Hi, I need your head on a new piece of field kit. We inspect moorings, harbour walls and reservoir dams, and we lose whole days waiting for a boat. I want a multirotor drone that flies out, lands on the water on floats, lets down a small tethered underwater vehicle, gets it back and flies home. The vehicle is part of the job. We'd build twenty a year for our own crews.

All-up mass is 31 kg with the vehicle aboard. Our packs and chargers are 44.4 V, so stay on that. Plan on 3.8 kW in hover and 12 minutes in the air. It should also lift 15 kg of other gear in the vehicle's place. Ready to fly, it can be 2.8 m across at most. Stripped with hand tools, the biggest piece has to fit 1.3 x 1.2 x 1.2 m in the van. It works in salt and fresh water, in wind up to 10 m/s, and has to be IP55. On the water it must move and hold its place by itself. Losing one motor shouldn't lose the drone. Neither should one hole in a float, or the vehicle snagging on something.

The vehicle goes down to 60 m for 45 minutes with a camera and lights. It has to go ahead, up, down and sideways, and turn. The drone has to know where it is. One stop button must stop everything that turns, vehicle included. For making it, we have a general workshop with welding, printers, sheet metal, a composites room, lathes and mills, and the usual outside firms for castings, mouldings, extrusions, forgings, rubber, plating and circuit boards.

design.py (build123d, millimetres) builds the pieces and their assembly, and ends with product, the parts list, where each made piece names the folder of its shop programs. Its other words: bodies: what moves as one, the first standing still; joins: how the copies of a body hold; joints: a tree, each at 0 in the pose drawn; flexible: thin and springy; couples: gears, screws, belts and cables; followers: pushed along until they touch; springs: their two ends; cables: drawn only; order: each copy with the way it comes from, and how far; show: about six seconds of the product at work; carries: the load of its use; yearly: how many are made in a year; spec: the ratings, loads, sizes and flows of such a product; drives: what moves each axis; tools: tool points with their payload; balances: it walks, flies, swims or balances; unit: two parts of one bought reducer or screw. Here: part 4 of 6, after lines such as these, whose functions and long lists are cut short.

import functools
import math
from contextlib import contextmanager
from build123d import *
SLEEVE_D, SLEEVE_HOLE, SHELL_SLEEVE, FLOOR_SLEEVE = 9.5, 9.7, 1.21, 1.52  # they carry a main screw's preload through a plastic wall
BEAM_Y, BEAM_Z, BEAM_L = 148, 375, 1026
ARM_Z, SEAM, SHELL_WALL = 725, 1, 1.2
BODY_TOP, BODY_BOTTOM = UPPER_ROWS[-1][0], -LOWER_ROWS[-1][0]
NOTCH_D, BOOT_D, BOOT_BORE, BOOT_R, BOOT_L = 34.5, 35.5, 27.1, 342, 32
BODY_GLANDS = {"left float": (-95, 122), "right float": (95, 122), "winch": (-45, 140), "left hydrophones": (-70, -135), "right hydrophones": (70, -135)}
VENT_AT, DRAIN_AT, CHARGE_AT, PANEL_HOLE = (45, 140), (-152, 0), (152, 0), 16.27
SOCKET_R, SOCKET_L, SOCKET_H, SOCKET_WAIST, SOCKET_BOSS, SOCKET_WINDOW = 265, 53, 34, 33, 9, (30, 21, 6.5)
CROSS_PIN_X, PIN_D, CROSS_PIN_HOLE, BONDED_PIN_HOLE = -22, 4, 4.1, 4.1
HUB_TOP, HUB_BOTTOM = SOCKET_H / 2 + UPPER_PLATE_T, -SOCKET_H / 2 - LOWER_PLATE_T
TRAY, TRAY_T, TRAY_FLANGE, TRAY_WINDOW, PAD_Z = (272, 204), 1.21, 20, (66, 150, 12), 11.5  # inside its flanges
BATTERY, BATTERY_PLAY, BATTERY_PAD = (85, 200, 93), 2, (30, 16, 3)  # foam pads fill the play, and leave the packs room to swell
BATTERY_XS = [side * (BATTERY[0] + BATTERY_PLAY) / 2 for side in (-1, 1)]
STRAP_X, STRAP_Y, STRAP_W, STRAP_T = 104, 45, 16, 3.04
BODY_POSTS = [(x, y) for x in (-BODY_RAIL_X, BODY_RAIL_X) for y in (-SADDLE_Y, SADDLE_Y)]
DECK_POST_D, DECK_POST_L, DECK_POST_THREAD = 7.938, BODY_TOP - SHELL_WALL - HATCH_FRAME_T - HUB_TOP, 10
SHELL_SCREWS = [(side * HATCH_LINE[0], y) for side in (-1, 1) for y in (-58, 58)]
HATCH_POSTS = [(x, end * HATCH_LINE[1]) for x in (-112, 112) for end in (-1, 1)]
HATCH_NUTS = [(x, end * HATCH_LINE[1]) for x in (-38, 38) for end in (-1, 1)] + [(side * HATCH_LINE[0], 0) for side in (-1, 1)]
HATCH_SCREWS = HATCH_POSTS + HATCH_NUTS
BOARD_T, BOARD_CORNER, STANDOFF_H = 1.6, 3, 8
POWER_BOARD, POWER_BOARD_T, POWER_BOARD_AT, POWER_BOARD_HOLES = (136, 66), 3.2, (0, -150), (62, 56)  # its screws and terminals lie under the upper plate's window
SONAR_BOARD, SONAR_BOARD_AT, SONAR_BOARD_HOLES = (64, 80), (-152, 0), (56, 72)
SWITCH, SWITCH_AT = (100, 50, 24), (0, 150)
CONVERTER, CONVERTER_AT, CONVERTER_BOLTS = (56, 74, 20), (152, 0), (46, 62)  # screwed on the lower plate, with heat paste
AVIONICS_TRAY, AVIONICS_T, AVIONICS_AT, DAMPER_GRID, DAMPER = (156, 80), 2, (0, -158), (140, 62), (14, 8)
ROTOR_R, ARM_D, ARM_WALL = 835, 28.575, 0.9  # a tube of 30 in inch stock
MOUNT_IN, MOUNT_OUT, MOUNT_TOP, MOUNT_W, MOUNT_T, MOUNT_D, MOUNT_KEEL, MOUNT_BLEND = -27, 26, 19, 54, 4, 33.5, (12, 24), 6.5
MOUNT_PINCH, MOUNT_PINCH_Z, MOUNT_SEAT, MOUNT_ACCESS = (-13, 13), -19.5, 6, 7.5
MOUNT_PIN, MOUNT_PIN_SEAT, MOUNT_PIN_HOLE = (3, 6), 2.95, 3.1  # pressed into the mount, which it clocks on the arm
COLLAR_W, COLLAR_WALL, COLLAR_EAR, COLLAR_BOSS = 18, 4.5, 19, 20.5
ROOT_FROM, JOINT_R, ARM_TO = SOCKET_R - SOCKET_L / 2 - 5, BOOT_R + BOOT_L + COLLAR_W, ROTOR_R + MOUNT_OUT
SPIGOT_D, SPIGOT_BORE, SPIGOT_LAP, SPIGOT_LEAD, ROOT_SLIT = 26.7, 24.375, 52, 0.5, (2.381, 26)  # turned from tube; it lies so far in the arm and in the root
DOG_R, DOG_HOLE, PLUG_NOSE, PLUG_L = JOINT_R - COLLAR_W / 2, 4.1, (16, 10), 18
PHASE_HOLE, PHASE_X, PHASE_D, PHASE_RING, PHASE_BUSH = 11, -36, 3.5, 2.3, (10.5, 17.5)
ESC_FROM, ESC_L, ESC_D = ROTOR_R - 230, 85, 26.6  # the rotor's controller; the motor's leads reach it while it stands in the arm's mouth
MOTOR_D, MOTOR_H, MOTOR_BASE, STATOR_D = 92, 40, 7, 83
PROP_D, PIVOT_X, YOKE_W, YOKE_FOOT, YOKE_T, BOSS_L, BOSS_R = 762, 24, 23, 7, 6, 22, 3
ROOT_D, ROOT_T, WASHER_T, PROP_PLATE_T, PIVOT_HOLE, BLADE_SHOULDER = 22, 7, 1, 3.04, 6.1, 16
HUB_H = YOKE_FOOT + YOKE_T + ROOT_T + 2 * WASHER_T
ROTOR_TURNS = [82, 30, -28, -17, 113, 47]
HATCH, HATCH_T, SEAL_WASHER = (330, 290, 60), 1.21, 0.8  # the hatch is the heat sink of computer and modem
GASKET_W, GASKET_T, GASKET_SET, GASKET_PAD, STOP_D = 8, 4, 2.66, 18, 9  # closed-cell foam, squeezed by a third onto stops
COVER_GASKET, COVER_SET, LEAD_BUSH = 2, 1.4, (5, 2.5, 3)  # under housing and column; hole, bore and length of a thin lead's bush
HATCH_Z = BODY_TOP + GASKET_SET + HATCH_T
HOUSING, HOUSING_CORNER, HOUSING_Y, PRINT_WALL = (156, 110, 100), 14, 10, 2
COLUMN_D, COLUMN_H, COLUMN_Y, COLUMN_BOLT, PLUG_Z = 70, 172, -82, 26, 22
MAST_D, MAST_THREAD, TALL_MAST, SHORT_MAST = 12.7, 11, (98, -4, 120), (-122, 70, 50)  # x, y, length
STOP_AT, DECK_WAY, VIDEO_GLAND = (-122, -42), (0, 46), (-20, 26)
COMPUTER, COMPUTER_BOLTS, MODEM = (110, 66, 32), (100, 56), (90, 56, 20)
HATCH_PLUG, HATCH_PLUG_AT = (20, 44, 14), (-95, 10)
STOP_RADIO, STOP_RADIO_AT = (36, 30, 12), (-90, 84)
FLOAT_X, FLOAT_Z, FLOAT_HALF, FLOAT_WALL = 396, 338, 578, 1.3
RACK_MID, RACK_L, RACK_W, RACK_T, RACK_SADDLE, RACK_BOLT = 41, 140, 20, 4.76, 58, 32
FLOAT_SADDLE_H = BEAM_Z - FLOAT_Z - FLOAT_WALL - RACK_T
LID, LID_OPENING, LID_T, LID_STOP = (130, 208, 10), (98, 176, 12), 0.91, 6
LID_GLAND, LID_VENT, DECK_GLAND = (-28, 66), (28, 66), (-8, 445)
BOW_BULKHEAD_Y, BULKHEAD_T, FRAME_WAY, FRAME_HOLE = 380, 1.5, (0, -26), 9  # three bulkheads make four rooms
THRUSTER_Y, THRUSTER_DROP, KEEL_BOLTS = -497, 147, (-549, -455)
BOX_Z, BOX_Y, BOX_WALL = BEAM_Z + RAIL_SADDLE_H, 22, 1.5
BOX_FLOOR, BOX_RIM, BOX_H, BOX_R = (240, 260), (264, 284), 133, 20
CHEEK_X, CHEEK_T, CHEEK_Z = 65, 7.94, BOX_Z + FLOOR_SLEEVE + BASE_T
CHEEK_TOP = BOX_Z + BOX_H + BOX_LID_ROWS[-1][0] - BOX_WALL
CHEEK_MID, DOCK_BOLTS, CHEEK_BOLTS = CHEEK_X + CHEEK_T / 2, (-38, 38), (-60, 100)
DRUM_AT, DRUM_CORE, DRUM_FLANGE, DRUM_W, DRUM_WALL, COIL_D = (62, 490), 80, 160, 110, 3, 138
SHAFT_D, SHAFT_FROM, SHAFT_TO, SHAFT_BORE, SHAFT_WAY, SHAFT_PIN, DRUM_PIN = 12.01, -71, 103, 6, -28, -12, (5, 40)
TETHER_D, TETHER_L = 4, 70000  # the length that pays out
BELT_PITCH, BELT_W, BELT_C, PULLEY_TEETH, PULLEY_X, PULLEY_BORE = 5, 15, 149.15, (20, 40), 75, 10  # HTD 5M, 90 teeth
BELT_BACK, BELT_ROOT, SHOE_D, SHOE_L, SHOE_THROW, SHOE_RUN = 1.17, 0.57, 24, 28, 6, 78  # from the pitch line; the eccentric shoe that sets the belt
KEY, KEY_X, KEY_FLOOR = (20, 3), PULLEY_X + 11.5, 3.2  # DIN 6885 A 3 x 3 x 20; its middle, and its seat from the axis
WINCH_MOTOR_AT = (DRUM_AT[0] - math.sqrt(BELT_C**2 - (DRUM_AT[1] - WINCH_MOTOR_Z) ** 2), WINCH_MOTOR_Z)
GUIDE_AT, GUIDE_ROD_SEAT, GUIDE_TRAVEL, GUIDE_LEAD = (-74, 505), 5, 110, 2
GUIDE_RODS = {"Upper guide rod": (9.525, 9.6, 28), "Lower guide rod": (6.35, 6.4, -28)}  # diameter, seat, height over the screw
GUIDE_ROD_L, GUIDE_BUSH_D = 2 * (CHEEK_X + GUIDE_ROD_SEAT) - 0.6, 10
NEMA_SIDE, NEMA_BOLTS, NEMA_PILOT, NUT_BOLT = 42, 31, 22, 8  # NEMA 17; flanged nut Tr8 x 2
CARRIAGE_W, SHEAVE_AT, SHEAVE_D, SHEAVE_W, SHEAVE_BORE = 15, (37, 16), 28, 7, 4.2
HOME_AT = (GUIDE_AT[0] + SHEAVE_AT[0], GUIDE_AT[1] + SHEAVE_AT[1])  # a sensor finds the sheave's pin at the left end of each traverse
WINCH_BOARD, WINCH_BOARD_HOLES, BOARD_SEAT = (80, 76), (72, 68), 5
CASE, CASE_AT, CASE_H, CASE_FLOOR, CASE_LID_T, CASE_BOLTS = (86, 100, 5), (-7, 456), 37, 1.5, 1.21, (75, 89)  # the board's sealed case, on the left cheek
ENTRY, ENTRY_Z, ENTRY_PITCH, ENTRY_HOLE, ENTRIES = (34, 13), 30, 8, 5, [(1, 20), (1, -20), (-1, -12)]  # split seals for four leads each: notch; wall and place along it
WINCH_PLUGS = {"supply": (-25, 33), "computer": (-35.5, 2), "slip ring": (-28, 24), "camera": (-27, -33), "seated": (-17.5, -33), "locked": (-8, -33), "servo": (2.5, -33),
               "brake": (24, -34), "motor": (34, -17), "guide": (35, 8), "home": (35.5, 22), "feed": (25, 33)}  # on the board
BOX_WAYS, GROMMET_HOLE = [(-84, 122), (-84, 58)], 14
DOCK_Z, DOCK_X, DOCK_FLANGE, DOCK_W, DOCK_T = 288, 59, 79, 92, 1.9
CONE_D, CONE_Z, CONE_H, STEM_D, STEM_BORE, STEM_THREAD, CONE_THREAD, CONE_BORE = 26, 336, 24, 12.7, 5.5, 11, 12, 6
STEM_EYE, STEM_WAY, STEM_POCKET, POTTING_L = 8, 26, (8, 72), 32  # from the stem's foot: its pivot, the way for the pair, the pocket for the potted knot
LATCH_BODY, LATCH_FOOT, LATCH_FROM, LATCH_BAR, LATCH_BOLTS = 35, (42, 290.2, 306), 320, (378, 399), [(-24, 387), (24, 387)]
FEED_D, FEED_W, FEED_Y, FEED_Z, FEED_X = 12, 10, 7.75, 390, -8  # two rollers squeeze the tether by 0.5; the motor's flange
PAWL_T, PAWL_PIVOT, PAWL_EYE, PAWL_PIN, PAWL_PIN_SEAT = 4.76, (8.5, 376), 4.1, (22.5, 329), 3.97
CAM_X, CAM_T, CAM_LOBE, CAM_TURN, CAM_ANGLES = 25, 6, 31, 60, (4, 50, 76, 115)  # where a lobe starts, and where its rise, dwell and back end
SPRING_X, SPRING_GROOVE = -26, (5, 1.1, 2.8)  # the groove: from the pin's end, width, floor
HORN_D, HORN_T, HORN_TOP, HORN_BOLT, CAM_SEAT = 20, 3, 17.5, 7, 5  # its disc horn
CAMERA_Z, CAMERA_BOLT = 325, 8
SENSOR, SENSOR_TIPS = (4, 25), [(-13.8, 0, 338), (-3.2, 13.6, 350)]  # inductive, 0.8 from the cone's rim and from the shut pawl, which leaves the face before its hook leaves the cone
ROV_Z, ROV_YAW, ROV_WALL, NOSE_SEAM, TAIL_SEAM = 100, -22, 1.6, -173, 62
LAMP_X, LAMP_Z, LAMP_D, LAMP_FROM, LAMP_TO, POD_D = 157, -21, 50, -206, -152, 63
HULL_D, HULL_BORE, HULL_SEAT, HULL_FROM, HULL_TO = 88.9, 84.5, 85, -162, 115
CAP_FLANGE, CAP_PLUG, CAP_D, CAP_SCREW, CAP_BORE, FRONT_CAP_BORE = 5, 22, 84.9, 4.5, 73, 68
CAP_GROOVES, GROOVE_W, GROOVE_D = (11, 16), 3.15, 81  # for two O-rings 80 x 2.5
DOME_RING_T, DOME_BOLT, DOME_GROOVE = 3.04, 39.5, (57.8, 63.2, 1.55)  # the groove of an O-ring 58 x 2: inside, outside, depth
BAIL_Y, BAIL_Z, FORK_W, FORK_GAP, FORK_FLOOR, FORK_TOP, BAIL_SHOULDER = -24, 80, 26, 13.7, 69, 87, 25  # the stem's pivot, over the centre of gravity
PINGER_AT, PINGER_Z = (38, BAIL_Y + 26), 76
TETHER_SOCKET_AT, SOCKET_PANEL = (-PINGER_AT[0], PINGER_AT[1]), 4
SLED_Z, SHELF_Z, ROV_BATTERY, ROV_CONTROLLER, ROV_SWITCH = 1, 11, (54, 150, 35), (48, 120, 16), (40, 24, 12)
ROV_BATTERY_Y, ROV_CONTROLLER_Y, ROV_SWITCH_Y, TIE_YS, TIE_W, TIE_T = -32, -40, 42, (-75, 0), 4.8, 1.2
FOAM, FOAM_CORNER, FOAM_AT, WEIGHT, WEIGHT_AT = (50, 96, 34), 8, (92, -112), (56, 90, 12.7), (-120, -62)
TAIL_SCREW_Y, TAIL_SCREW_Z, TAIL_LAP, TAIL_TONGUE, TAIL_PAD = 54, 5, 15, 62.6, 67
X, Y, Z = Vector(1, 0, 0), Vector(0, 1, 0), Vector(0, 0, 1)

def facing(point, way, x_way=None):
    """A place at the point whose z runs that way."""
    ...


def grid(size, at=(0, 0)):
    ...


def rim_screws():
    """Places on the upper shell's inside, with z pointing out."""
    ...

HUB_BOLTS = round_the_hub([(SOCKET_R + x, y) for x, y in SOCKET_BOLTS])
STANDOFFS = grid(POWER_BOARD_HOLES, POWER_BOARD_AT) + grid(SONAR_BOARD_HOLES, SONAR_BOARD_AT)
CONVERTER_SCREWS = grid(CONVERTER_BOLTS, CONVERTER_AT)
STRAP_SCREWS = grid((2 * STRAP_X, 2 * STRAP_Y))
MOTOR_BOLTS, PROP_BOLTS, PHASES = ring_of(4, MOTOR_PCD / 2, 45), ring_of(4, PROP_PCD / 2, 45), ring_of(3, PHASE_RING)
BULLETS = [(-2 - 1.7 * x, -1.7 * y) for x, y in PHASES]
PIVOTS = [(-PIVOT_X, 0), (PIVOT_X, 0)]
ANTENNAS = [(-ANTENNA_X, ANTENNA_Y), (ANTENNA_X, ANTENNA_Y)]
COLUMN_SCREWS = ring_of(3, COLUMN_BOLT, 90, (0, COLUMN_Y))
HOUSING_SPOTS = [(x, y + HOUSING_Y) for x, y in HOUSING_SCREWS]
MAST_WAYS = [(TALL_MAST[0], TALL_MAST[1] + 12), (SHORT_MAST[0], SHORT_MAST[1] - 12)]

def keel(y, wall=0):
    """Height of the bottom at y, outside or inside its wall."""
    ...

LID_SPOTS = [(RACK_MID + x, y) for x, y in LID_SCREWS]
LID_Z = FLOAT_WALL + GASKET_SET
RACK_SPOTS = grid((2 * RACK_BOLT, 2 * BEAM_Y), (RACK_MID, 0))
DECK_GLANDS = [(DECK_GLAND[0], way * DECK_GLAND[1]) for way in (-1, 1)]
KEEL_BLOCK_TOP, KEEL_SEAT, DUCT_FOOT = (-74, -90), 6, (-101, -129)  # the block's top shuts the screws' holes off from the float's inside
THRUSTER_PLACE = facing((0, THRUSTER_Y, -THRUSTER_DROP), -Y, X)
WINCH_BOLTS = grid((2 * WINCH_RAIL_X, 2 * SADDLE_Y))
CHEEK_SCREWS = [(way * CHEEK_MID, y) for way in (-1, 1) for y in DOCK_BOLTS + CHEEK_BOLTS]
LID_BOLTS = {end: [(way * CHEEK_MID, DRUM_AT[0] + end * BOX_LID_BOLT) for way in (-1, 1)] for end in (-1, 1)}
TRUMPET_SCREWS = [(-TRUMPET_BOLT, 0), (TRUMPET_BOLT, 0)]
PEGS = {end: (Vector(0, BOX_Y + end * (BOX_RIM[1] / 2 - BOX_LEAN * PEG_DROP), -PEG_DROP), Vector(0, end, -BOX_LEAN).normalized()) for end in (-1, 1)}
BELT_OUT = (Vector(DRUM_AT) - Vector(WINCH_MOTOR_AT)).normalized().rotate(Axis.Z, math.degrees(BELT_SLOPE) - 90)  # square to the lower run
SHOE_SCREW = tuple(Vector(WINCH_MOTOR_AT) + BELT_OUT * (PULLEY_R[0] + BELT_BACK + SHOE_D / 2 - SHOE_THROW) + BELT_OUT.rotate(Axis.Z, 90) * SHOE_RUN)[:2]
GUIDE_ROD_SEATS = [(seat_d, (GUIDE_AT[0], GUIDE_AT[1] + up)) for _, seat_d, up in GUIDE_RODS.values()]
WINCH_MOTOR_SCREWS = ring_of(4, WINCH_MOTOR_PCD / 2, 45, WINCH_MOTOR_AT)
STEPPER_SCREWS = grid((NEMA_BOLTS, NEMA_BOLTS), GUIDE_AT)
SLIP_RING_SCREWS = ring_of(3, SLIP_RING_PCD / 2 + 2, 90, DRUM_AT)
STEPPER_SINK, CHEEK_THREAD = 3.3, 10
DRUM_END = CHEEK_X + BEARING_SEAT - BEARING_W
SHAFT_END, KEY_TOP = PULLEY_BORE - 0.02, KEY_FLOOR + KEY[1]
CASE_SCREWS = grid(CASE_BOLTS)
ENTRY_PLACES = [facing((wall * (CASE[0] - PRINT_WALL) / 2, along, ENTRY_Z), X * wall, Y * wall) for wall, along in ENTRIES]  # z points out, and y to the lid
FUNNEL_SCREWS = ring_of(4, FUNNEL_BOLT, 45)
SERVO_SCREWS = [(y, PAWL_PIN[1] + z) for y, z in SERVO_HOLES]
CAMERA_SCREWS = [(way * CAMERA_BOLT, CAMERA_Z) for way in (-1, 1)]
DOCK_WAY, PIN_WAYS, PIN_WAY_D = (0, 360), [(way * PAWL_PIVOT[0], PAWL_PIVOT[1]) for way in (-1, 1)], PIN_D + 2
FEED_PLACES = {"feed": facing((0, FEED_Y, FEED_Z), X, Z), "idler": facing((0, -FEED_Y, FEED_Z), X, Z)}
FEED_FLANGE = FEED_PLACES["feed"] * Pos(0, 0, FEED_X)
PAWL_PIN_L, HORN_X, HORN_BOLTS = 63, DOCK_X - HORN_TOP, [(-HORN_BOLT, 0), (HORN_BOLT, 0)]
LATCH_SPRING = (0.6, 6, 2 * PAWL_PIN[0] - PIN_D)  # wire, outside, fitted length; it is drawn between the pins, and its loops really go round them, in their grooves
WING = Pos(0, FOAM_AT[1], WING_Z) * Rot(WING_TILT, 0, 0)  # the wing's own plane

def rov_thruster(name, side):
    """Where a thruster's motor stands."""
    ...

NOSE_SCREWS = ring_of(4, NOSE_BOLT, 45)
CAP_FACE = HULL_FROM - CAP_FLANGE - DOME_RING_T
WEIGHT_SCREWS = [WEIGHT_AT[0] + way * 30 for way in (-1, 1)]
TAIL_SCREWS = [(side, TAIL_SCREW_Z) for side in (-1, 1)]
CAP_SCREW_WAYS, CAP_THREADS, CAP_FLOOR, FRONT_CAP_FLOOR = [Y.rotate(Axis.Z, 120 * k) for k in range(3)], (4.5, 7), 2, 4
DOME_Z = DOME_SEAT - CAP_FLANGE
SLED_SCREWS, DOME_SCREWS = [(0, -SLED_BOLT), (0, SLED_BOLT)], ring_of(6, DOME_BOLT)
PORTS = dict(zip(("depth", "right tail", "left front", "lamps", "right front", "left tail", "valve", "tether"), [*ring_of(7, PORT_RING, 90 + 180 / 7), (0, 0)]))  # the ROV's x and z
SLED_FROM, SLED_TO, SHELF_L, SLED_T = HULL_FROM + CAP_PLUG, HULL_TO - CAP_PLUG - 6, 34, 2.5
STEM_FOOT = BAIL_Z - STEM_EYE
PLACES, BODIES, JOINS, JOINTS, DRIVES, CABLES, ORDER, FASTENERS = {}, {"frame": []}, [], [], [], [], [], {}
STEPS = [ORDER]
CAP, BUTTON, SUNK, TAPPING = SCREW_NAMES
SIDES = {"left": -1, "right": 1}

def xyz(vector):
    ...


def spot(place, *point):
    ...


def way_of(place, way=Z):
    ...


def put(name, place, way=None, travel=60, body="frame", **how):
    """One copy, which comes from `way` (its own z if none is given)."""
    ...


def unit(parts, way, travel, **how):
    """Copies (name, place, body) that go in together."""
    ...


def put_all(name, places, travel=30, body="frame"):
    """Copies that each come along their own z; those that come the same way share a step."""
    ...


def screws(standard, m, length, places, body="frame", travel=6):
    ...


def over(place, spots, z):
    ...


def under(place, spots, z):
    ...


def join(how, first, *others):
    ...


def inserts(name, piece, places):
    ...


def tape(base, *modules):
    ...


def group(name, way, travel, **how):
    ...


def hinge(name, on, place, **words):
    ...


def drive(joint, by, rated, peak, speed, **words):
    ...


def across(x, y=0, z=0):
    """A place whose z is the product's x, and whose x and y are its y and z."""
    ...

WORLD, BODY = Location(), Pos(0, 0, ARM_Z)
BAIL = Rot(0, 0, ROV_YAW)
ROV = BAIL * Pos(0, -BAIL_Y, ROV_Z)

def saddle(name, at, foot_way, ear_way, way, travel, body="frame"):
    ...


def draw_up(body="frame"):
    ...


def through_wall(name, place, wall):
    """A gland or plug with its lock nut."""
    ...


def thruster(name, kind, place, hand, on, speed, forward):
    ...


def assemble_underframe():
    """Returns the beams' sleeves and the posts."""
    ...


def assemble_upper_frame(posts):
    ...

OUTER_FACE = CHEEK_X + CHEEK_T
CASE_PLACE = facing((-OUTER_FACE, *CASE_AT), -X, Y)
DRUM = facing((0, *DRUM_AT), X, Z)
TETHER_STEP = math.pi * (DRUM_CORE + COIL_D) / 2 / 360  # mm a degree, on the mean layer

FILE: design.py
def assemble_winch():
    with group("winch box", Z, 260):
        box = put("Winch box", Pos(0, 0, BOX_Z))
        join("snap", box, *put_all("Grommet", over(WORLD, BOX_WAYS, BOX_Z)))
        pegs = [Pos(0, 0, BOX_Z + BOX_H) * facing(at, way, X) for at, way in PEGS.values()]
        screws(CAP, 4, 8, [peg * Pos(0, 0, 0.2) for peg in pegs])  # forming leaves the wall a little thicker there
        put_all("Lock nut M4", [under(peg, [(0, 0)], -BOX_WALL)[0] for peg in pegs], 8)
    put_all("Floor sleeve", over(WORLD, WINCH_BOLTS, BOX_Z), 160)
    put("Winch base", Pos(0, 0, BOX_Z + FLOOR_SLEEVE), travel=160)
    screws(BUTTON, 5, 12, over(WORLD, WINCH_BOLTS, CHEEK_Z))
    put("Trumpet", Pos(0, 0, CHEEK_Z), travel=160)
    screws(BUTTON, 3, 8, under(WORLD, TRUMPET_SCREWS, BOX_Z + FLOOR_SLEEVE))
    with group("winch", Z, 220):
        right = put("Right cheek", across(CHEEK_X))
        join("press", right, put("Guide bush", facing((OUTER_FACE, *GUIDE_AT), -X), X, 20))
        motor = unit([("Winch motor", across(CHEEK_X, *WINCH_MOTOR_AT), "frame"), ("Winch motor shaft", facing((CHEEK_X, *WINCH_MOTOR_AT), X, Z), "winch motor")], -X, 60)
        screws(BUTTON, 3, 14, over(across(0), WINCH_MOTOR_SCREWS, OUTER_FACE))
        with group("drum", -X, 190):
            drum = put("Drum", DRUM, body="drum")
            shaft = put("Drum shaft", DRUM, travel=150, body="drum")
            join("press", shaft, put("Drum pin", DRUM * facing((-DRUM_PIN[1] / 2, 0, SHAFT_PIN), X), Z, 70, "drum"))
            join("press", shaft, put("Lead bush", DRUM * facing((SHAFT_D / 2, 0, SHAFT_WAY), X), Z, 45, "drum"))
            join("linked", drum, put("Tether coil", DRUM, body="drum", in_place="wound"))
            races = {}
            for side in (-1, 1):
                place = facing((side * DRUM_END, *DRUM_AT), X * side)
                inner, races[side] = unit([("Bearing inner ring", place, "drum"), ("Bearing outer ring", place, "frame")], X * side, 50)
                join("press", shaft, inner)
        for name, (_, at) in zip(GUIDE_RODS, GUIDE_ROD_SEATS):
            put(name, across(-GUIDE_ROD_L / 2, *at), -X, 30)
        with group("carriage", -X, 130):
            carriage = put("Carriage", across(0, *GUIDE_AT), body="guide")
            put("Sheave", SHEAVE, Y, 40, "sheave")
            join("glue", carriage, put("Sheave pin", SHEAVE * Pos(0, 0, -7), travel=25, body="guide"))
        left = put("Left cheek", across(-CHEEK_X), -X, 60)
        join("press", right, races[1])
        join("press", left, races[-1])
        stepper = unit([("Guide motor", across(-OUTER_FACE, *GUIDE_AT), "frame"), ("Guide screw", across(-OUTER_FACE - 9.9, *GUIDE_AT), "guide screw"),
                        ("Guide nut", facing((3.5 - CARRIAGE_W / 2, *GUIDE_AT), X, Z), "guide")], -X, 180)
        screws(CAP, 3, 8, over(across(0), STEPPER_SCREWS, -CHEEK_X - STEPPER_SINK))
        screws(BUTTON, 3, 16, over(across(0, *GUIDE_AT), [(0, -NUT_BOLT), (0, NUT_BOLT)], CARRIAGE_W / 2), "guide")
        place = facing((-OUTER_FACE, *DRUM_AT), -X, -Y)
        join("glue", shaft, unit([("Slip ring", place, "frame"), ("Slip ring rotor", place, "drum")], -X, 40)[1])
        screws(BUTTON, 3, 8, under(across(0), SLIP_RING_SCREWS, -OUTER_FACE - 2.5))
        join("glue", left, put("Proximity sensor", facing((2.1 - CHEEK_X, *HOME_AT), -X), travel=30))
        put("Board case", CASE_PLACE)
        put("Winch board", CASE_PLACE * Pos(0, 0, BOARD_SEAT))
        screws(BUTTON, 3, 14, over(CASE_PLACE, grid(WINCH_BOARD_HOLES), BOARD_SEAT + BOARD_T), travel=40)
        unit([("Entry seal", CASE_PLACE * place, "frame") for place in ENTRY_PLACES], -X, 25)  # the lid shuts them in their notches
        put("Case gasket", CASE_PLACE * Pos(0, 0, CASE_H + (COVER_SET - COVER_GASKET) / 2), travel=10)
        put("Case lid", CASE_PLACE * Pos(0, 0, CASE_H + COVER_SET), travel=10)
        screws(TAPPING, 2.9, 9.5, over(CASE_PLACE, CASE_SCREWS, CASE_H + COVER_SET + CASE_LID_T))
        for names, at, body in ((["Motor pulley"], WINCH_MOTOR_AT, "winch motor"), (["Drum pulley", "Torque limiter"], DRUM_AT, "drum")):
            put("Key", Pos(KEY_X, at[0], at[1] + KEY_FLOOR), travel=10, body=body)
            unit([(name, facing((PULLEY_X, *at), X, Z), body) for name in names], X, 60)
            put("Set screw", Pos(PULLEY_X + 4, at[0], at[1] + KEY_TOP + 5), travel=20, body=body)
        put("Belt", facing((PULLEY_X + 18, *WINCH_MOTOR_AT), X, Vector(0, *DRUM_AT) - Vector(0, *WINCH_MOTOR_AT)), in_place="wound")  # slid over the drum's pulley while the shoe is off
        put("Belt shoe", facing((OUTER_FACE, *(tuple(Vector(SHOE_SCREW) + BELT_OUT * SHOE_THROW)[:2])), X, (0, BELT_OUT.X, BELT_OUT.Y)))
        screws(CAP, 5, 35, [across(OUTER_FACE + SHOE_L, *SHOE_SCREW)])
    screws(BUTTON, 4, 10, under(WORLD, [p for p in CHEEK_SCREWS if p[1] in CHEEK_BOLTS], BOX_Z + FLOOR_SLEEVE))
    for end, name, thicker in ((-1, "Front winch lid", 0.1), (1, "Rear winch lid", 0)):  # forming leaves the long half's crown a little thicker
        put(name, Pos(0, 0, BOX_Z + BOX_H), Y * end, 200)
        screws(BUTTON, 4, 8, over(WORLD, LID_BOLTS[end], CHEEK_TOP + BOX_WALL + thicker))
    hinge("drum", "frame", DRUM, range=[0, round(TETHER_L / TETHER_STEP)], after={"latch": CAM_TURN})
    hinge("winch motor", "frame", across(CHEEK_X, *WINCH_MOTOR_AT))
    hinge("guide screw", "frame", across(0, *GUIDE_AT))
    JOINTS.append({"name": "guide", "type": "slide", "on": "frame", "moves": "guide", "at": [0, *GUIDE_AT], "axis": [1, 0, 0], "range": [-GUIDE_TRAVEL / 2, GUIDE_TRAVEL / 2]})
    hinge("sheave", "guide", SHEAVE)
    drive("drum", motor, 6, 6, 420, brake=True)  # the limiter slips at 90 to 143 N of pull, braked or driven, which is less than the floats have in reserve
    drive("guide", stepper[:2], 180, 260, 10)


SHEAVE = across(0, *HOME_AT)
PAWLS, PAWL_SWING = {"rear pawl": 1, "front pawl": -1}, 13.2


def assemble_dock():
    servo_place = facing((DOCK_X, 0, PAWL_PIN[1]), -X, Y)
    dock_screws = [p for p in CHEEK_SCREWS if p[1] in DOCK_BOLTS]
    unit([("Floor sleeve", place, "frame") for place in over(WORLD, dock_screws, BOX_Z)], -Z, 20)
    with group("dock", -Z, 130):
        bracket = put("Dock bracket", WORLD)
        join("snap", bracket, put("Grommet", facing(((DOCK_T + BOX_WALL) / 2 - DOCK_X, *DOCK_WAY), -X), travel=20))
        servo = unit([("Servo", servo_place, "frame"), ("Servo output", servo_place, "latch")], X, 40)
        put_all("Nut plate", under(across(0), [(y, PAWL_PIN[1]) for y, _ in SERVO_SCREWS[::2]], DOCK_X - DOCK_T), 8)
        screws(BUTTON, 4, 10, over(across(0), SERVO_SCREWS, DOCK_X + 2.5))
        put("Latch cam", across(0, 0, PAWL_PIN[1]), -X, 15, "latch")
        screws(CAP, 3, 8, under(across(0, 0, PAWL_PIN[1]), HORN_BOLTS, HORN_X - CAM_SEAT), "latch", 20)
        STEPS[-1][-1]["path"] = [[-28, 0, 0], [0, 70, 0]]
        put("Funnel", Pos(0, 0, DOCK_Z), -Z, 30)
        screws(BUTTON, 3, 10, over(WORLD, FUNNEL_SCREWS, DOCK_Z + DOCK_T))
        put("Dock camera", facing((-DOCK_X, 0, CAMERA_Z), -X, -Y))
        screws(BUTTON, 3, 8, over(across(0), CAMERA_SCREWS, DOCK_T - DOCK_X))
        with group("latch", Z, 130):
            latch = put("Latch block", WORLD)
            for side in (-1, 1):
                inserts("Insert M4", latch, [facing((side * (DOCK_X - DOCK_T - 0.05), y, z), X * side) for y, z in LATCH_BOLTS])
            join("glue", latch, *put_all("Proximity sensor", [facing(tip, -X) for tip in SENSOR_TIPS]))
            rollers = [put(f"{name.title()} roller", place, Z, 25, name) for name, place in FEED_PLACES.items()]
            feed = unit([("Feed motor", FEED_FLANGE, "frame"), ("Feed motor shaft", FEED_FLANGE, "feed")], -X, 70)
            join("press", rollers[0], feed[1])
            join("glue", latch, feed[0], put("Idler pin", FEED_PLACES["idler"] * Pos(0, 0, -FEED_W), travel=75))
        for side in (-1, 1):
            screws(BUTTON, 4, 8, [facing((side * DOCK_X, y, z), X * side) for y, z in LATCH_BOLTS])
        with group("cone", -Z, 80):
            cone = put("Dock cone", BAIL * Pos(0, 0, CONE_Z), body="bail")
            join("press", cone, put("Tether sleeve", BAIL * Pos(0, 0, CONE_Z + CONE_H), travel=20, body="bail"))
        for name, end in PAWLS.items():
            with group(name, Y * end, 50):
                pawl = put("Pawl", facing((0, 0, 0), X * end, Y * end), body=name)
                join("press", pawl, put("Pawl pin", across(SPRING_X - SPRING_GROOVE[0], end * PAWL_PIN[0], PAWL_PIN[1]), travel=50, body=name))
            join("glue", latch, put("Pivot pin", across(-LATCH_BODY / 2, end * PAWL_PIVOT[0], PAWL_PIVOT[1]), -X, 80))
            hinge(name, "frame", facing((0, end * PAWL_PIVOT[0], PAWL_PIVOT[1]), X * end), range=[0, PAWL_SWING])
        put("Latch spring", facing((SPRING_X, -LATCH_SPRING[2] / 2, PAWL_PIN[1]), Y), -X, 12, path=[[-12, 0, 0], [0, 80, 0]])
    screws(BUTTON, 4, 14, under(WORLD, dock_screws, BOX_Z - DOCK_T), travel=120)
    hinge("latch", "frame", across(CAM_X, 0, PAWL_PIN[1]), range=[0, CAM_TURN])
    drive("latch", servo, 0.7, 2, 300)
    for name, place in FEED_PLACES.items():
        hinge(name, "frame", place)
    drive("feed", feed, 0.025, 0.03, 5400)  # whenever the brake is off it pulls outward with 4 N, so the tether is taut from drum to rollers though the ROV weighs nothing in water


FLOAT_CONTROLLER = (46, 70, 16)


def assemble_float(name, side, sleeves):
    upright = Pos(side * FLOAT_X, 0, FLOAT_Z)
    hull_place = upright * Rot(0, 0, 90 - 90 * side)
    with group(f"{name} float", X * side, 260):
        hull = put(f"{name.title()} float hull", hull_place)
        with group(f"{name} keel block", Z, 140):
            keel_block = put("Keel block", upright)
            inserts("Insert M4", keel_block, [upright * facing((0, y, keel(y) + 3), -Z) for y in KEEL_BOLTS])
        frames = []
        for end, which in ((-1, "front"), (1, "rear")):
            with group(f"{name} {which} frame", Z, 210):
                frames.append(put("Float frame", hull_place * Pos(0, end * BEAM_Y, 0)))
                inserts("Insert M5", frames[-1], over(hull_place, [p for p in RACK_SPOTS if p[1] == end * BEAM_Y], 0))
                way = hull_place * facing((FRAME_WAY[0], end * BEAM_Y - BULKHEAD_T / 2, FRAME_WAY[1]), Y)
                join("snap", frames[-1], put("Frame grommet" if end * side < 0 else "Frame plug", way, travel=15))
        bulkhead = put("Bow bulkhead", hull_place * Pos(0, side * BOW_BULKHEAD_Y, 0), travel=180)
        with group(f"{name} deck", Z, 40):
            deck = put("Float deck", hull_place)
            join("glue", deck, put("Lid frame", hull_place * Pos(RACK_MID, 0, 0), -Z, 30))
            for x, y in DECK_GLANDS:
                through_wall("Cable gland" if y * side < 0 else "Drain plug", hull_place * Pos(x, y, FLOAT_WALL), FLOAT_WALL)
        join("glue", hull, keel_block, bulkhead, deck, *frames)
        join("glue", deck, bulkhead, *frames)
        put("Lid gasket", hull_place * Pos(RACK_MID, 0, FLOAT_WALL - (GASKET_T - GASKET_SET) / 2), travel=20)
        with group(f"{name} lid", Z, 40):
            lid = put("Float lid", hull_place * Pos(RACK_MID, 0, LID_Z + LID_T * (side < 0)) * Rot(90 - 90 * side, 0, 0))
            tape(lid, put("Thruster controller", hull_place * Pos(RACK_MID, -20 * side, LID_Z) * Rot(180, 0, 0)))
            for fitting, (x, y) in (("Cable gland", LID_GLAND), ("Vent", LID_VENT)):
                through_wall(fitting, hull_place * Pos(RACK_MID + x, side * y, LID_Z + LID_T), LID_T)
        screws(TAPPING, 2.9, 9.5, over(hull_place, LID_SPOTS, LID_Z + LID_T))
        for end, which in ((-1, "front"), (1, "rear")):
            bar = Pos(side * (FLOAT_X + RACK_MID), end * BEAM_Y, FLOAT_Z + FLOAT_WALL)
            with group(f"{name} {which} rack", Z, 40):
                put("Rack bar", bar)
                for x in (-RACK_SADDLE, RACK_SADDLE):
                    join("clamp", sleeves[side, end], saddle("Float saddle", spot(bar, x, 0, RACK_T + FLOAT_SADDLE_H), -Z, -end * Y, Z, 30))
                screws(SUNK, 5, 12, under(bar, [(-RACK_SADDLE, 0), (RACK_SADDLE, 0)], 0))
        screws(BUTTON, 5, 16, over(hull_place, RACK_SPOTS, FLOAT_WALL + RACK_T))
        with group(f"{name} thruster", -Z, 120):
            put("Float duct", upright)
            thruster(f"{name} thruster", "Float motor", upright * THRUSTER_PLACE, side, "frame", 21000, Y)
        screws(BUTTON, 4, 16, [upright * facing((0, y, keel(y) - KEEL_SEAT), -Z) for y in KEEL_BOLTS])
    draw_up()
    for end in (-1, 1):
        join("press", sleeves[side, end], put("Beam cap", facing((side * BEAM_L / 2, end * BEAM_Y, BEAM_Z), X * side)))


ARMS = [BODY * Rot(0, 0, 60 * k) for k in range(6)]
BLADE_FOLD = round(math.degrees(math.atan2(YOKE_W / 2 - 0.5 - BOSS_R, BOSS_L / 2 - BOSS_R - PIVOT_X) - math.asin((ROOT_D / 2 + BOSS_R) / math.hypot(YOKE_W / 2 - 0.5 - BOSS_R, BOSS_L / 2 - BOSS_R - PIVOT_X))), 1)


def rotor_place(k):
    return Pos(spot(ARMS[k], ROTOR_R, 0, MOUNT_TOP)) * Rot(0, 0, ROTOR_TURNS[k])


def assemble_arm_root(k):
    place = ARMS[k]
    out = way_of(place, X)
    with group(f"root {k + 1}", Z, 80):
        root = put("Arm root", place)
        join("glue", root, put("Arm receptacle", place * facing((JOINT_R - SPIGOT_LAP, 0, 0), X, Z), travel=80))
        join("press", root, put("Arm boot", place * across(BOOT_R)))
        join("clamp", root, put("Arm socket", place * Pos(SOCKET_R, 0, 0), -out, 80))
        put("Cross pin", place * Pos(SOCKET_R + CROSS_PIN_X, 0, -SOCKET_H / 2), travel=50)
    return root


def assemble_arm(k, root):
    place, rotor = ARMS[k], f"rotor {k + 1}"
    out, pod, base = way_of(place, X), place * Pos(ROTOR_R, 0, 0), place * Pos(ROTOR_R, 0, MOUNT_TOP)
    controller = place * facing((ESC_FROM, 0, ESC_D / 2 + ARM_WALL - ARM_D / 2), X, Z)
    join("clamp", root, saddle("Arm collar", spot(place, DOG_R), way_of(place, Y), Z, out, 30))
    with group(f"arm {k + 1}", out, 80):
        arm, mount = put("Arm", place), put("Motor mount", pod, out, 70)
        join("clamp", arm, mount)
        join("press", mount, put("Mount pin", base * Pos(0, 0, -MOUNT_PIN[1]), travel=15))
        screws(CAP, 3, 12, [pod * facing((x, MOUNT_SEAT, MOUNT_PINCH_Z), Y) for x in MOUNT_PINCH])
        with group(f"controller {k + 1}", out, ARM_TO - ESC_FROM + 10):  # the motor's leads lie on its flat as it passes their hole, so their slit bush comes after it
            join("press", put("Rotor controller", controller), *put_all("Phase plug", over(controller, BULLETS, ESC_L), 15))
        join("press", arm, put("Phase bush", pod * Pos(PHASE_X, 0, 0), travel=20))
        motor = unit([("Motor stator", base, "frame"), ("Motor winding", base, "frame"), ("Motor bearing", base * Pos(0, 0, 2), "frame"), ("Motor bearing", base * Pos(0, 0, 25), "frame"),
                      ("Motor bell", rotor_place(k), rotor), ("Motor magnets", rotor_place(k), rotor)], Z, 30)
        screws(CAP, 4, 10, under(pod, MOTOR_BOLTS, MOUNT_TOP - MOUNT_T), travel=40)
        screws(BUTTON, 3, 6, under(place, [(ESC_FROM + ESC_L / 2, 0)], -ARM_D / 2))
        join("press", arm, put("Arm lamp", place * across(ARM_TO), travel=30))
        spigot = put("Arm spigot", place * facing((JOINT_R, 0, 0), X, Y), -out, 70)  # it slides back over the controller's leads while they are soldered to the plug, and is bonded last
        join("glue", spigot, arm, put("Arm plug", place * facing((JOINT_R - SPIGOT_LAP, 0, 0), X, Z), -out, 30))
    join("clamp", root, spigot)
    screws(BUTTON, 4, 10, [place * facing((DOG_R, COLLAR_BOSS, 0), Y)])  # its tip clocks the arm and keeps it in
    draw_up()
    hinge(rotor, "frame", rotor_place(k))
    drive(rotor, (motor[0], motor[4]), 3.5, 5.7, 24000)


def assemble_propeller(k):
    rotor, place = f"rotor {k + 1}", rotor_place(k) * Pos(0, 0, MOTOR_H)
    pivots = [place * Rot(0, 0, turn) * Pos(PIVOT_X, 0, YOKE_FOOT + YOKE_T) for turn in (0, 180)]
    with group(f"propeller {k + 1}", Z, 30):
        put("Propeller hub", place, body=rotor)
        for pivot, letter, washer in zip(pivots, "ab", put_all("Blade washer", pivots, body=rotor)):
            blade = put("Right blade" if k % 2 else "Left blade", pivot * Pos(0, 0, WASHER_T + ROOT_T / 2), travel=30, body=f"blade {k + 1}{letter}")
            hinge(f"blade {k + 1}{letter}", rotor, pivot, range=[-BLADE_FOLD, BLADE_FOLD], holds_by=[washer, blade])
        put_all("Blade washer", [pivot * Pos(0, 0, WASHER_T + ROOT_T) for pivot in pivots], body=rotor)
        put("Propeller plate", place * Pos(0, 0, HUB_H), body=rotor, travel=30)
        put_all("Blade screw", over(place, PIVOTS, HUB_H + PROP_PLATE_T - BLADE_SHOULDER), 35, rotor)  # the ground shoulder runs through plate and blade, and ends in the yoke
        put_all("Lock nut M5", under(place, PIVOTS, YOKE_FOOT), 15, rotor)  # they set the blades' friction
    screws(CAP, 3, 30, over(place, PROP_BOLTS, HUB_H + PROP_PLATE_T), rotor)


BOARD_Z, TRAY_Z = HUB_BOTTOM + STANDOFF_H, BODY_BOTTOM + SHELL_SLEEVE
BATTERY_TOP = TRAY_Z + TRAY_T + BATTERY[2]
AVIONICS_Z = HUB_TOP + DAMPER[1] + AVIONICS_T


def assemble_body():
    """Returns the arms' roots."""
    with group("lower shell", Z, 60):
        shell = put("Lower shell", BODY)
        for place in under(BODY, BODY_GLANDS.values(), BODY_BOTTOM):
            through_wall("Cable gland", place, SHELL_WALL)
        for name, place in zip(("Vent", "Drain plug"), under(BODY, [VENT_AT, DRAIN_AT], BODY_BOTTOM)):
            through_wall(name, place, SHELL_WALL)
        put("Charge socket", under(BODY, [CHARGE_AT], BODY_BOTTOM)[0], travel=30)
        put("Button nut", BODY * Pos(*CHARGE_AT, BODY_BOTTOM + SHELL_WALL), travel=25)
        join("glue", shell, *put_all("Shell sleeve", over(BODY, BODY_POSTS, BODY_BOTTOM), 10))
        for k, place in enumerate(ARMS):
            with group(f"rim {k + 1}", Z, 40):
                strip = put("Rim strip", place)
                tape(strip, put("Rim seal", place, X.rotate(Axis.Z, 60 * k + 30), 20))
            join("glue", shell, strip)
    proud = (BATTERY_PAD[2] - BATTERY_PLAY) / 2
    with group("battery tray", Z, 100):
        channel = put("Battery tray", BODY * Pos(0, 0, TRAY_Z))
        tape(channel, *put_all("Battery pad", [BODY * facing((x, end * (BATTERY[1] / 2 - proud), TRAY_Z + PAD_Z), -end * Y, X) for x in BATTERY_XS for end in (-1, 1)], 20))
    put_all("Body post", over(BODY, BODY_POSTS, TRAY_Z + TRAY_T), 100)
    with group("hub", Z, 80):
        lower = put("Lower hub plate", BODY * Pos(0, 0, HUB_BOTTOM))
        join("press", lower, *unit([("Clinch standoff", place, "frame") for place in over(BODY, STANDOFFS, HUB_BOTTOM)], -Z, 20))
        put("Power board", BODY * Pos(*POWER_BOARD_AT, BOARD_Z))
        screws(BUTTON, 3, 8, over(BODY, STANDOFFS[:4], BOARD_Z + POWER_BOARD_T))
        put("Acoustic board", BODY * Pos(*SONAR_BOARD_AT, BOARD_Z))
        screws(BUTTON, 3, 6, over(BODY, STANDOFFS[4:], BOARD_Z + BOARD_T))
        tape(lower, put("Main switch", BODY * Pos(*SWITCH_AT, -SOCKET_H / 2)))
        put("Converter", BODY * Pos(*CONVERTER_AT, -SOCKET_H / 2))
        screws(BUTTON, 3, 6, under(BODY, CONVERTER_SCREWS, HUB_BOTTOM))
        roots = [assemble_arm_root(k) for k in range(6)]
        put_all("Hub spacer", over(BODY, BODY_POSTS + HATCH_POSTS, -SOCKET_H / 2))
        with group("upper plate", Z, 80):
            upper = put("Upper hub plate", BODY * Pos(0, 0, SOCKET_H / 2))
            join("press", upper, *put_all("Clinch nut", under(BODY, STRAP_SCREWS, SOCKET_H / 2)))
            put_all("Deck post", over(BODY, SHELL_SCREWS, HUB_TOP))
            screws(BUTTON, 4, 10, under(BODY, SHELL_SCREWS, SOCKET_H / 2))
        put_all("Deck post", over(BODY, HATCH_POSTS, HUB_TOP))
        screws(CAP, 4, 45, under(BODY, HATCH_POSTS, HUB_BOTTOM))
        screws(CAP, 4, 45, over(BODY, HUB_BOLTS, HUB_TOP))
        put_all("Lock nut M4", under(BODY, HUB_BOLTS, HUB_BOTTOM), 20)
    screws(CAP, 5, 110, over(BODY, BODY_POSTS, HUB_TOP))
    dampers = put_all("Gel damper", over(BODY, grid(DAMPER_GRID, AVIONICS_AT), HUB_TOP))
    tray = put("Avionics tray", BODY * Pos(*AVIONICS_AT, HUB_TOP + DAMPER[1]))
    tape(upper, *dampers)
    tape(tray, *dampers, put("Flight controller", BODY * Pos(*AVIONICS_AT, AVIONICS_Z)))
    with group("upper shell", Z, 100):
        frame = put("Hatch frame", BODY * Pos(0, 0, HUB_TOP + DECK_POST_L))
        join("press", frame, *put_all("Clinch nut", under(BODY, HATCH_NUTS, HUB_TOP + DECK_POST_L)))
        join("glue", put("Upper shell", BODY, travel=100), frame, *put_all("Hatch stop", over(BODY, HATCH_SCREWS, BODY_TOP)))
    screws(BUTTON, 4, 10, over(BODY, SHELL_SCREWS, BODY_TOP))
    put_all("Rim screw", [arm * place * Pos(0, 0, SHELL_WALL + 0.1) for arm in ARMS for place in rim_screws()], 15)  # forming leaves the wall a little thicker there
    for (which, side), x in zip(SIDES.items(), BATTERY_XS):
        with group(f"{which} pack", Z, 170):
            flank = (BATTERY[0] + BATTERY_PLAY + BATTERY_PAD[2]) / 2
            pads = [BODY * facing((x + way * side * flank, end * side * STRAP_Y, HUB_BOTTOM), way * side * X, Z) for way, end in ((1, -1), (1, 1), (-1, 1))]  # two meet the plate, one the other pack
            tape(put("Flight battery", BODY * Pos(x, 0, TRAY_Z + TRAY_T)), *put_all("Battery pad", pads, 20))
    for end, which in ((-1, "front"), (1, "rear")):
        with group(f"{which} strap", Z, 70):
            strap = put("Battery strap", BODY * Pos(0, end * STRAP_Y, HUB_TOP))
            tape(strap, *unit([("Battery pad", BODY * Pos(x, end * STRAP_Y, (HUB_TOP + BATTERY_TOP + BATTERY_PAD[2]) / 2), "frame") for x in BATTERY_XS], -Z, 20))
    screws(CAP, 4, 8, over(BODY, STRAP_SCREWS, HUB_TOP + STRAP_T))
    put("Hatch gasket", BODY * Pos(0, 0, BODY_TOP - (GASKET_T - GASKET_SET) / 2), travel=20)
    return roots


DECK = BODY * Pos(0, 0, HATCH_Z)
COLUMN = DECK * Pos(0, COLUMN_Y, 0)

def assemble_deck():
    with group("hatch", Z, 70):
        hatch = put("Hatch", DECK * Pos(0, 0, -HATCH_T))
        put("Mission computer", DECK)  # on heat paste
        screws(BUTTON, 3, 6, under(DECK, grid(COMPUTER_BOLTS), -HATCH_T))
        modem, socket, stop_radio = under(DECK, [(0, 0), HATCH_PLUG_AT, STOP_RADIO_AT], -HATCH_T)
        tape(hatch, put("Modem", modem))  # this tape conducts heat
        tape(hatch, put("Stop receiver", stop_radio))
        pair = put("Hatch socket", socket), put("Hatch plug", socket * Pos(0, 0, HATCH_PLUG[2]), travel=20)
        tape(hatch, pair[0])
        join("press", *pair)
        join("press", hatch, *put_all("Lead bush", over(DECK, MAST_WAYS, 0.2)))
        join("snap", hatch, put("Grommet", COLUMN * Pos(0, 0, -(HATCH_T + BOX_WALL) / 2), travel=20))
        for name, y in (("Housing gasket", HOUSING_Y), ("Column gasket", COLUMN_Y)):
            put(name, DECK * Pos(0, y, (COVER_SET - COVER_GASKET) / 2))
        with group("housing", Z, 80):
            housing = put("Housing", DECK * Pos(0, HOUSING_Y, 0))
            inserts("Insert M4", housing, under(DECK, HOUSING_SPOTS, 0))
            join("glue", housing, put("Video plug", DECK * across(HOUSING[0] / 2, *VIDEO_GLAND), travel=20))
        with group("column", Z, 120):
            column = put("Column", COLUMN)
            inserts("Insert M4", column, under(DECK, COLUMN_SCREWS, 0))
            put("Head", COLUMN * Pos(0, 0, COLUMN_H))
            screws(CAP, 4, 10, under(COLUMN, [(-14, 0), (14, 0)], COLUMN_H - 4))
            join("glue", column, put("Head plug", COLUMN * facing((0, -COLUMN_D / 2 - 1, PLUG_Z), -Y, X), travel=20))
        screws(BUTTON, 4, 8, under(DECK, HOUSING_SPOTS + COLUMN_SCREWS, -HATCH_T))
        for name, puck, (x, y, length) in (("Tall mast", "GNSS compass", TALL_MAST), ("Short mast", "GNSS antenna", SHORT_MAST)):
            put(name, DECK * Pos(x, y, 0))
            screws(BUTTON, 5, 10, under(DECK, [(x, y)], -HATCH_T))
            put(puck, DECK * Pos(x, y, length), travel=20)
        for place in over(DECK, ANTENNAS, 0):
            join("glue", *unit([("Antenna base", place, "frame"), ("Antenna rod", place, "frame")], Z, 30))  # bonded by its maker
        put_all("Thin nut M10", under(DECK, ANTENNAS, -HATCH_T), 20)
        put("Stop button", DECK * Pos(*STOP_AT, 0))
        put("Button nut", under(DECK, [STOP_AT], -HATCH_T)[0], travel=45)
    put_all("Sealing washer", over(DECK, HATCH_SCREWS, 0), 10)
    screws(BUTTON, 4, 14, over(DECK, HATCH_SCREWS, SEAL_WASHER))


FRONT_CAP, REAR_CAP = ROV * facing((0, HULL_FROM, 0), Y, X), ROV * facing((0, HULL_TO, 0), -Y, -X)


def port(name):
    x, z = PORTS[name]
    return ROV * facing((x, HULL_TO + CAP_FLANGE, z), Y)


def assemble_rov():
    aft, right, rov = way_of(ROV, Y), way_of(ROV, X), {"body": "rov"}
    sockets = [port(name) for name in PORTS if name not in ("depth", "valve")]
    tether_socket, pivot = ROV * Pos(*TETHER_SOCKET_AT, PINGER_Z), ROV * across(0, BAIL_Y, BAIL_Z)

    def thrusters(names):
        for name in names:
            for which, side in SIDES.items():
                thruster(f"rov {which} {name} thruster", "Thruster", ROV * rov_thruster(name, side), side * (-1 if name == "upper" else 1), "rov", 15000, -aft)

    def o_rings(cap):
        for z in CAP_GROOVES:
            put("O-ring", cap * Pos(0, 0, z + GROOVE_W / 2), travel=20, **rov)

    with group("bail", -Z, 200):
        foot = BAIL * Pos(0, 0, ROV_Z + STEM_FOOT)
        stem = put("Dock stem", foot, body="bail")
        join("glue", stem, put("Stem collar", BAIL, travel=80, body="bail"), put("Tether potting", foot, body="bail", in_place="poured"))
        join("press", stem, put("Lead bush", foot * facing((0, STEM_D / 2 + 0.2, STEM_WAY), Y), travel=10, body="bail"))
    with group("rov", -Z, 90):
        tube = put("Pressure tube", FRONT_CAP, **rov)
        join("clamp", tube, saddle("Hull ring", spot(ROV, 0, BAIL_Y, 0), Z, right, aft, HULL_TO - BAIL_Y + 30, "rov"))
        draw_up("rov")
        with group("rear cap", aft, 40):
            put("Rear cap", REAR_CAP, **rov)
            o_rings(REAR_CAP)
            put_all("Hull socket", sockets, **rov)
            put("Depth sensor", port("depth"), **rov)
            put("Relief valve", port("valve"), **rov)
        with group("front cap", -aft, 280):
            put("Front cap", FRONT_CAP, **rov)
            o_rings(FRONT_CAP)
            put("Dome O-ring", FRONT_CAP * Pos(0, 0, DOME_Z + DOME_GROOVE[2] / 2), -aft, 20, **rov)
            put("Dome", under(FRONT_CAP, [(0, 0)], DOME_Z)[0], **rov)
            put("Dome ring", FRONT_CAP * Pos(0, 0, CAP_FACE - HULL_FROM), -aft, 70, **rov)
            screws(SUNK, 3, 8, under(FRONT_CAP, DOME_SCREWS, CAP_FACE - HULL_FROM), "rov")
            with group("sled", aft, 60):
                sled = put("ROV sled", ROV, **rov)
                tape(sled, put("ROV camera", ROV * Pos(0, SLED_FROM + 9, SHELF_Z), -aft, 50, **rov))
            screws(BUTTON, 3, 8, over(FRONT_CAP, SLED_SCREWS, CAP_PLUG + 3), "rov")
            bundle = [put("ROV battery", ROV * Pos(0, ROV_BATTERY_Y, SLED_Z) * Rot(180, 0, 0), **rov), put("ROV controller", ROV * Pos(0, ROV_CONTROLLER_Y, SLED_Z + SLED_T), **rov)]
            tape(sled, *bundle, put("ROV switch", ROV * Pos(0, ROV_SWITCH_Y, SLED_Z + SLED_T), **rov))
            for y in TIE_YS:
                join("tie", put("Cable tie", ROV * Pos(0, y, 0), in_place="tied", **rov), *bundle)
        for cap_place in (FRONT_CAP, REAR_CAP):
            screws(BUTTON, 3, 5, [cap_place * facing(way * HULL_D / 2 + Z * CAP_SCREW, way) for way in CAP_SCREW_WAYS], "rov")
        with group("front shell", -aft, 300):
            shell = put("ROV front shell", ROV, **rov)
            join("glue", shell, put("Nose foam", ROV, aft, 240, path=[xyz(aft * 2 - Z * 3), xyz(aft * 240)], **rov))
            join("glue", shell, put("Pinger", ROV * Pos(*PINGER_AT, PINGER_Z), **rov))
            put("Thin nut M10", under(tether_socket, [(0, 0)], -SOCKET_PANEL)[0], aft, 120, path=[xyz(-Z * 45), xyz(aft * 120 - Z * 45)], **rov)
            put("Hull socket", tether_socket, **rov)
            thrusters(["front"])
        for side in (-1, 1):
            join("glue", shell, put("ROV foam", ROV * WING * Pos(side * FOAM_AT[0], 0, -FOAM[2] / 2), way_of(ROV * WING, -Y), 130, **rov))
            put("ROV lamp", ROV * facing((side * LAMP_X, LAMP_FROM, LAMP_Z), Y), -aft, 40, **rov)
        put("ROV bumper", ROV, -aft, 60, **rov)
        screws(CAP, 3, 16, under(FRONT_CAP, NOSE_SCREWS, NOSE_SEAM - 4 - HULL_FROM), "rov")
        put_all("Hull plug", sockets, **rov)
        with group("tail shell", aft, 170):
            join("glue", put("ROV tail shell", ROV, **rov), put("Tail foam", ROV, -aft, 200, path=[xyz(-aft * 2 - Z * 3), xyz(-aft * 200)], **rov))
            thrusters(["upper", "lower"])
        screws(TAPPING, 2.9, 13, [ROV * facing((side * TAIL_PAD, TAIL_SCREW_Y, z), X * side) for side, z in TAIL_SCREWS], "rov")
        put("Trim weight", ROV * Pos(0, *WEIGHT_AT) * Rot(180, 0, 0), **rov)
        screws(TAPPING, 2.9, 22, under(ROV, [(0, y) for y in WEIGHT_SCREWS], WEIGHT_AT[1] - WEIGHT[2]), "rov")
    # One screw and one plug free the ROV from its tether
    put("Bail screw", pivot * Pos(0, 0, FORK_W / 2 - BAIL_SHOULDER), travel=45, **rov)
    put("Lock nut M5", under(pivot, [(0, 0)], -FORK_W / 2)[0], travel=12, **rov)
    put("Hull plug", tether_socket, travel=20, **rov)
    JOINTS.append({"name": "dive", "type": "cord", "on": "frame", "moves": "bail", "at": [0, 0, CHEEK_Z], "axis": [0, 0, -1], "range": [0, TETHER_L], "after": {"latch": CAM_TURN}})
    hinge("rov", "bail", pivot, slack=True)  # the bail swings into line with the tether, whose pull then acts 80 over the hull's axis


def assemble():
    sleeves, posts = assemble_underframe()
    assemble_winch()
    assemble_dock()
    assemble_upper_frame(posts)
    for name, side in SIDES.items():
        assemble_float(name, side, sleeves)
    roots = assemble_body()
    assemble_deck()
    assemble_rov()
    for k, root in enumerate(roots):
        assemble_arm(k, root)
        assemble_propeller(k)


# ---- Cables ---------------------------------------------------------------------------------------------------------

VIDEO_TURN = -53  # where the video lead passes over the rim
RED, BLACK, YELLOW = "red rubber", "black rubber", "yellow rubber"
POLES = [(RED, 2.5), (BLACK, -2.5)]  # plus and minus, from the middle of their pair


def lead(d, finish, points, place=WORLD, body="frame"):
    """A cable along straight runs, bent at each corner to 3.5 diameters or what the runs allow."""
    points = [spot(place, *point) for point in points]
    runs = [b - a for a, b in zip(points, points[1:])]
    through = [(points[0], runs[0])]
    for k, (corner, before, after) in enumerate(zip(points[1:], runs, runs[1:])):
        room = min(before.length * (0.95 if k == 0 else 0.48), after.length * (0.95 if k == len(runs) - 2 else 0.48))
        cut = min(max(3.5 * d * math.tan(math.radians(before.get_angle(after)) / 2), 3 * d), room)
        through += [(corner - before.normalized() * cut, before), (corner + after.normalized() * cut, after)]
    through.append((points[-1], runs[-1]))
    CABLES.append({"d": d, "finish": finish, "through": [[body, xyz(p), xyz(way.normalized())] for p, way in through]})


def mirrored(side, points):
    return [(side * x, y, z) for x, y, z in points]


BOARD_TOP, POWER_TOP = BOARD_Z + BOARD_T, BOARD_Z + POWER_BOARD_T


def on_sonar(plug):
    return SONAR_BOARD_AT[0] + plug[0], SONAR_BOARD_AT[1] + plug[1]


def into_case(name, wall, z):
    """The last points of a cable: through a seal in the case's front (-1) or rear (1) wall at the height z, over the board, and down to its plug."""
    (x, y), along, out = WINCH_PLUGS[name], CASE_AT[1] - z, wall * CASE[0] / 2
    return [tuple(spot(CASE_PLACE, *point)) for point in ((out - wall * 12, along, ENTRY_Z), (x, y, ENTRY_Z), (x, y, BOARD_SEAT + BOARD_T))]
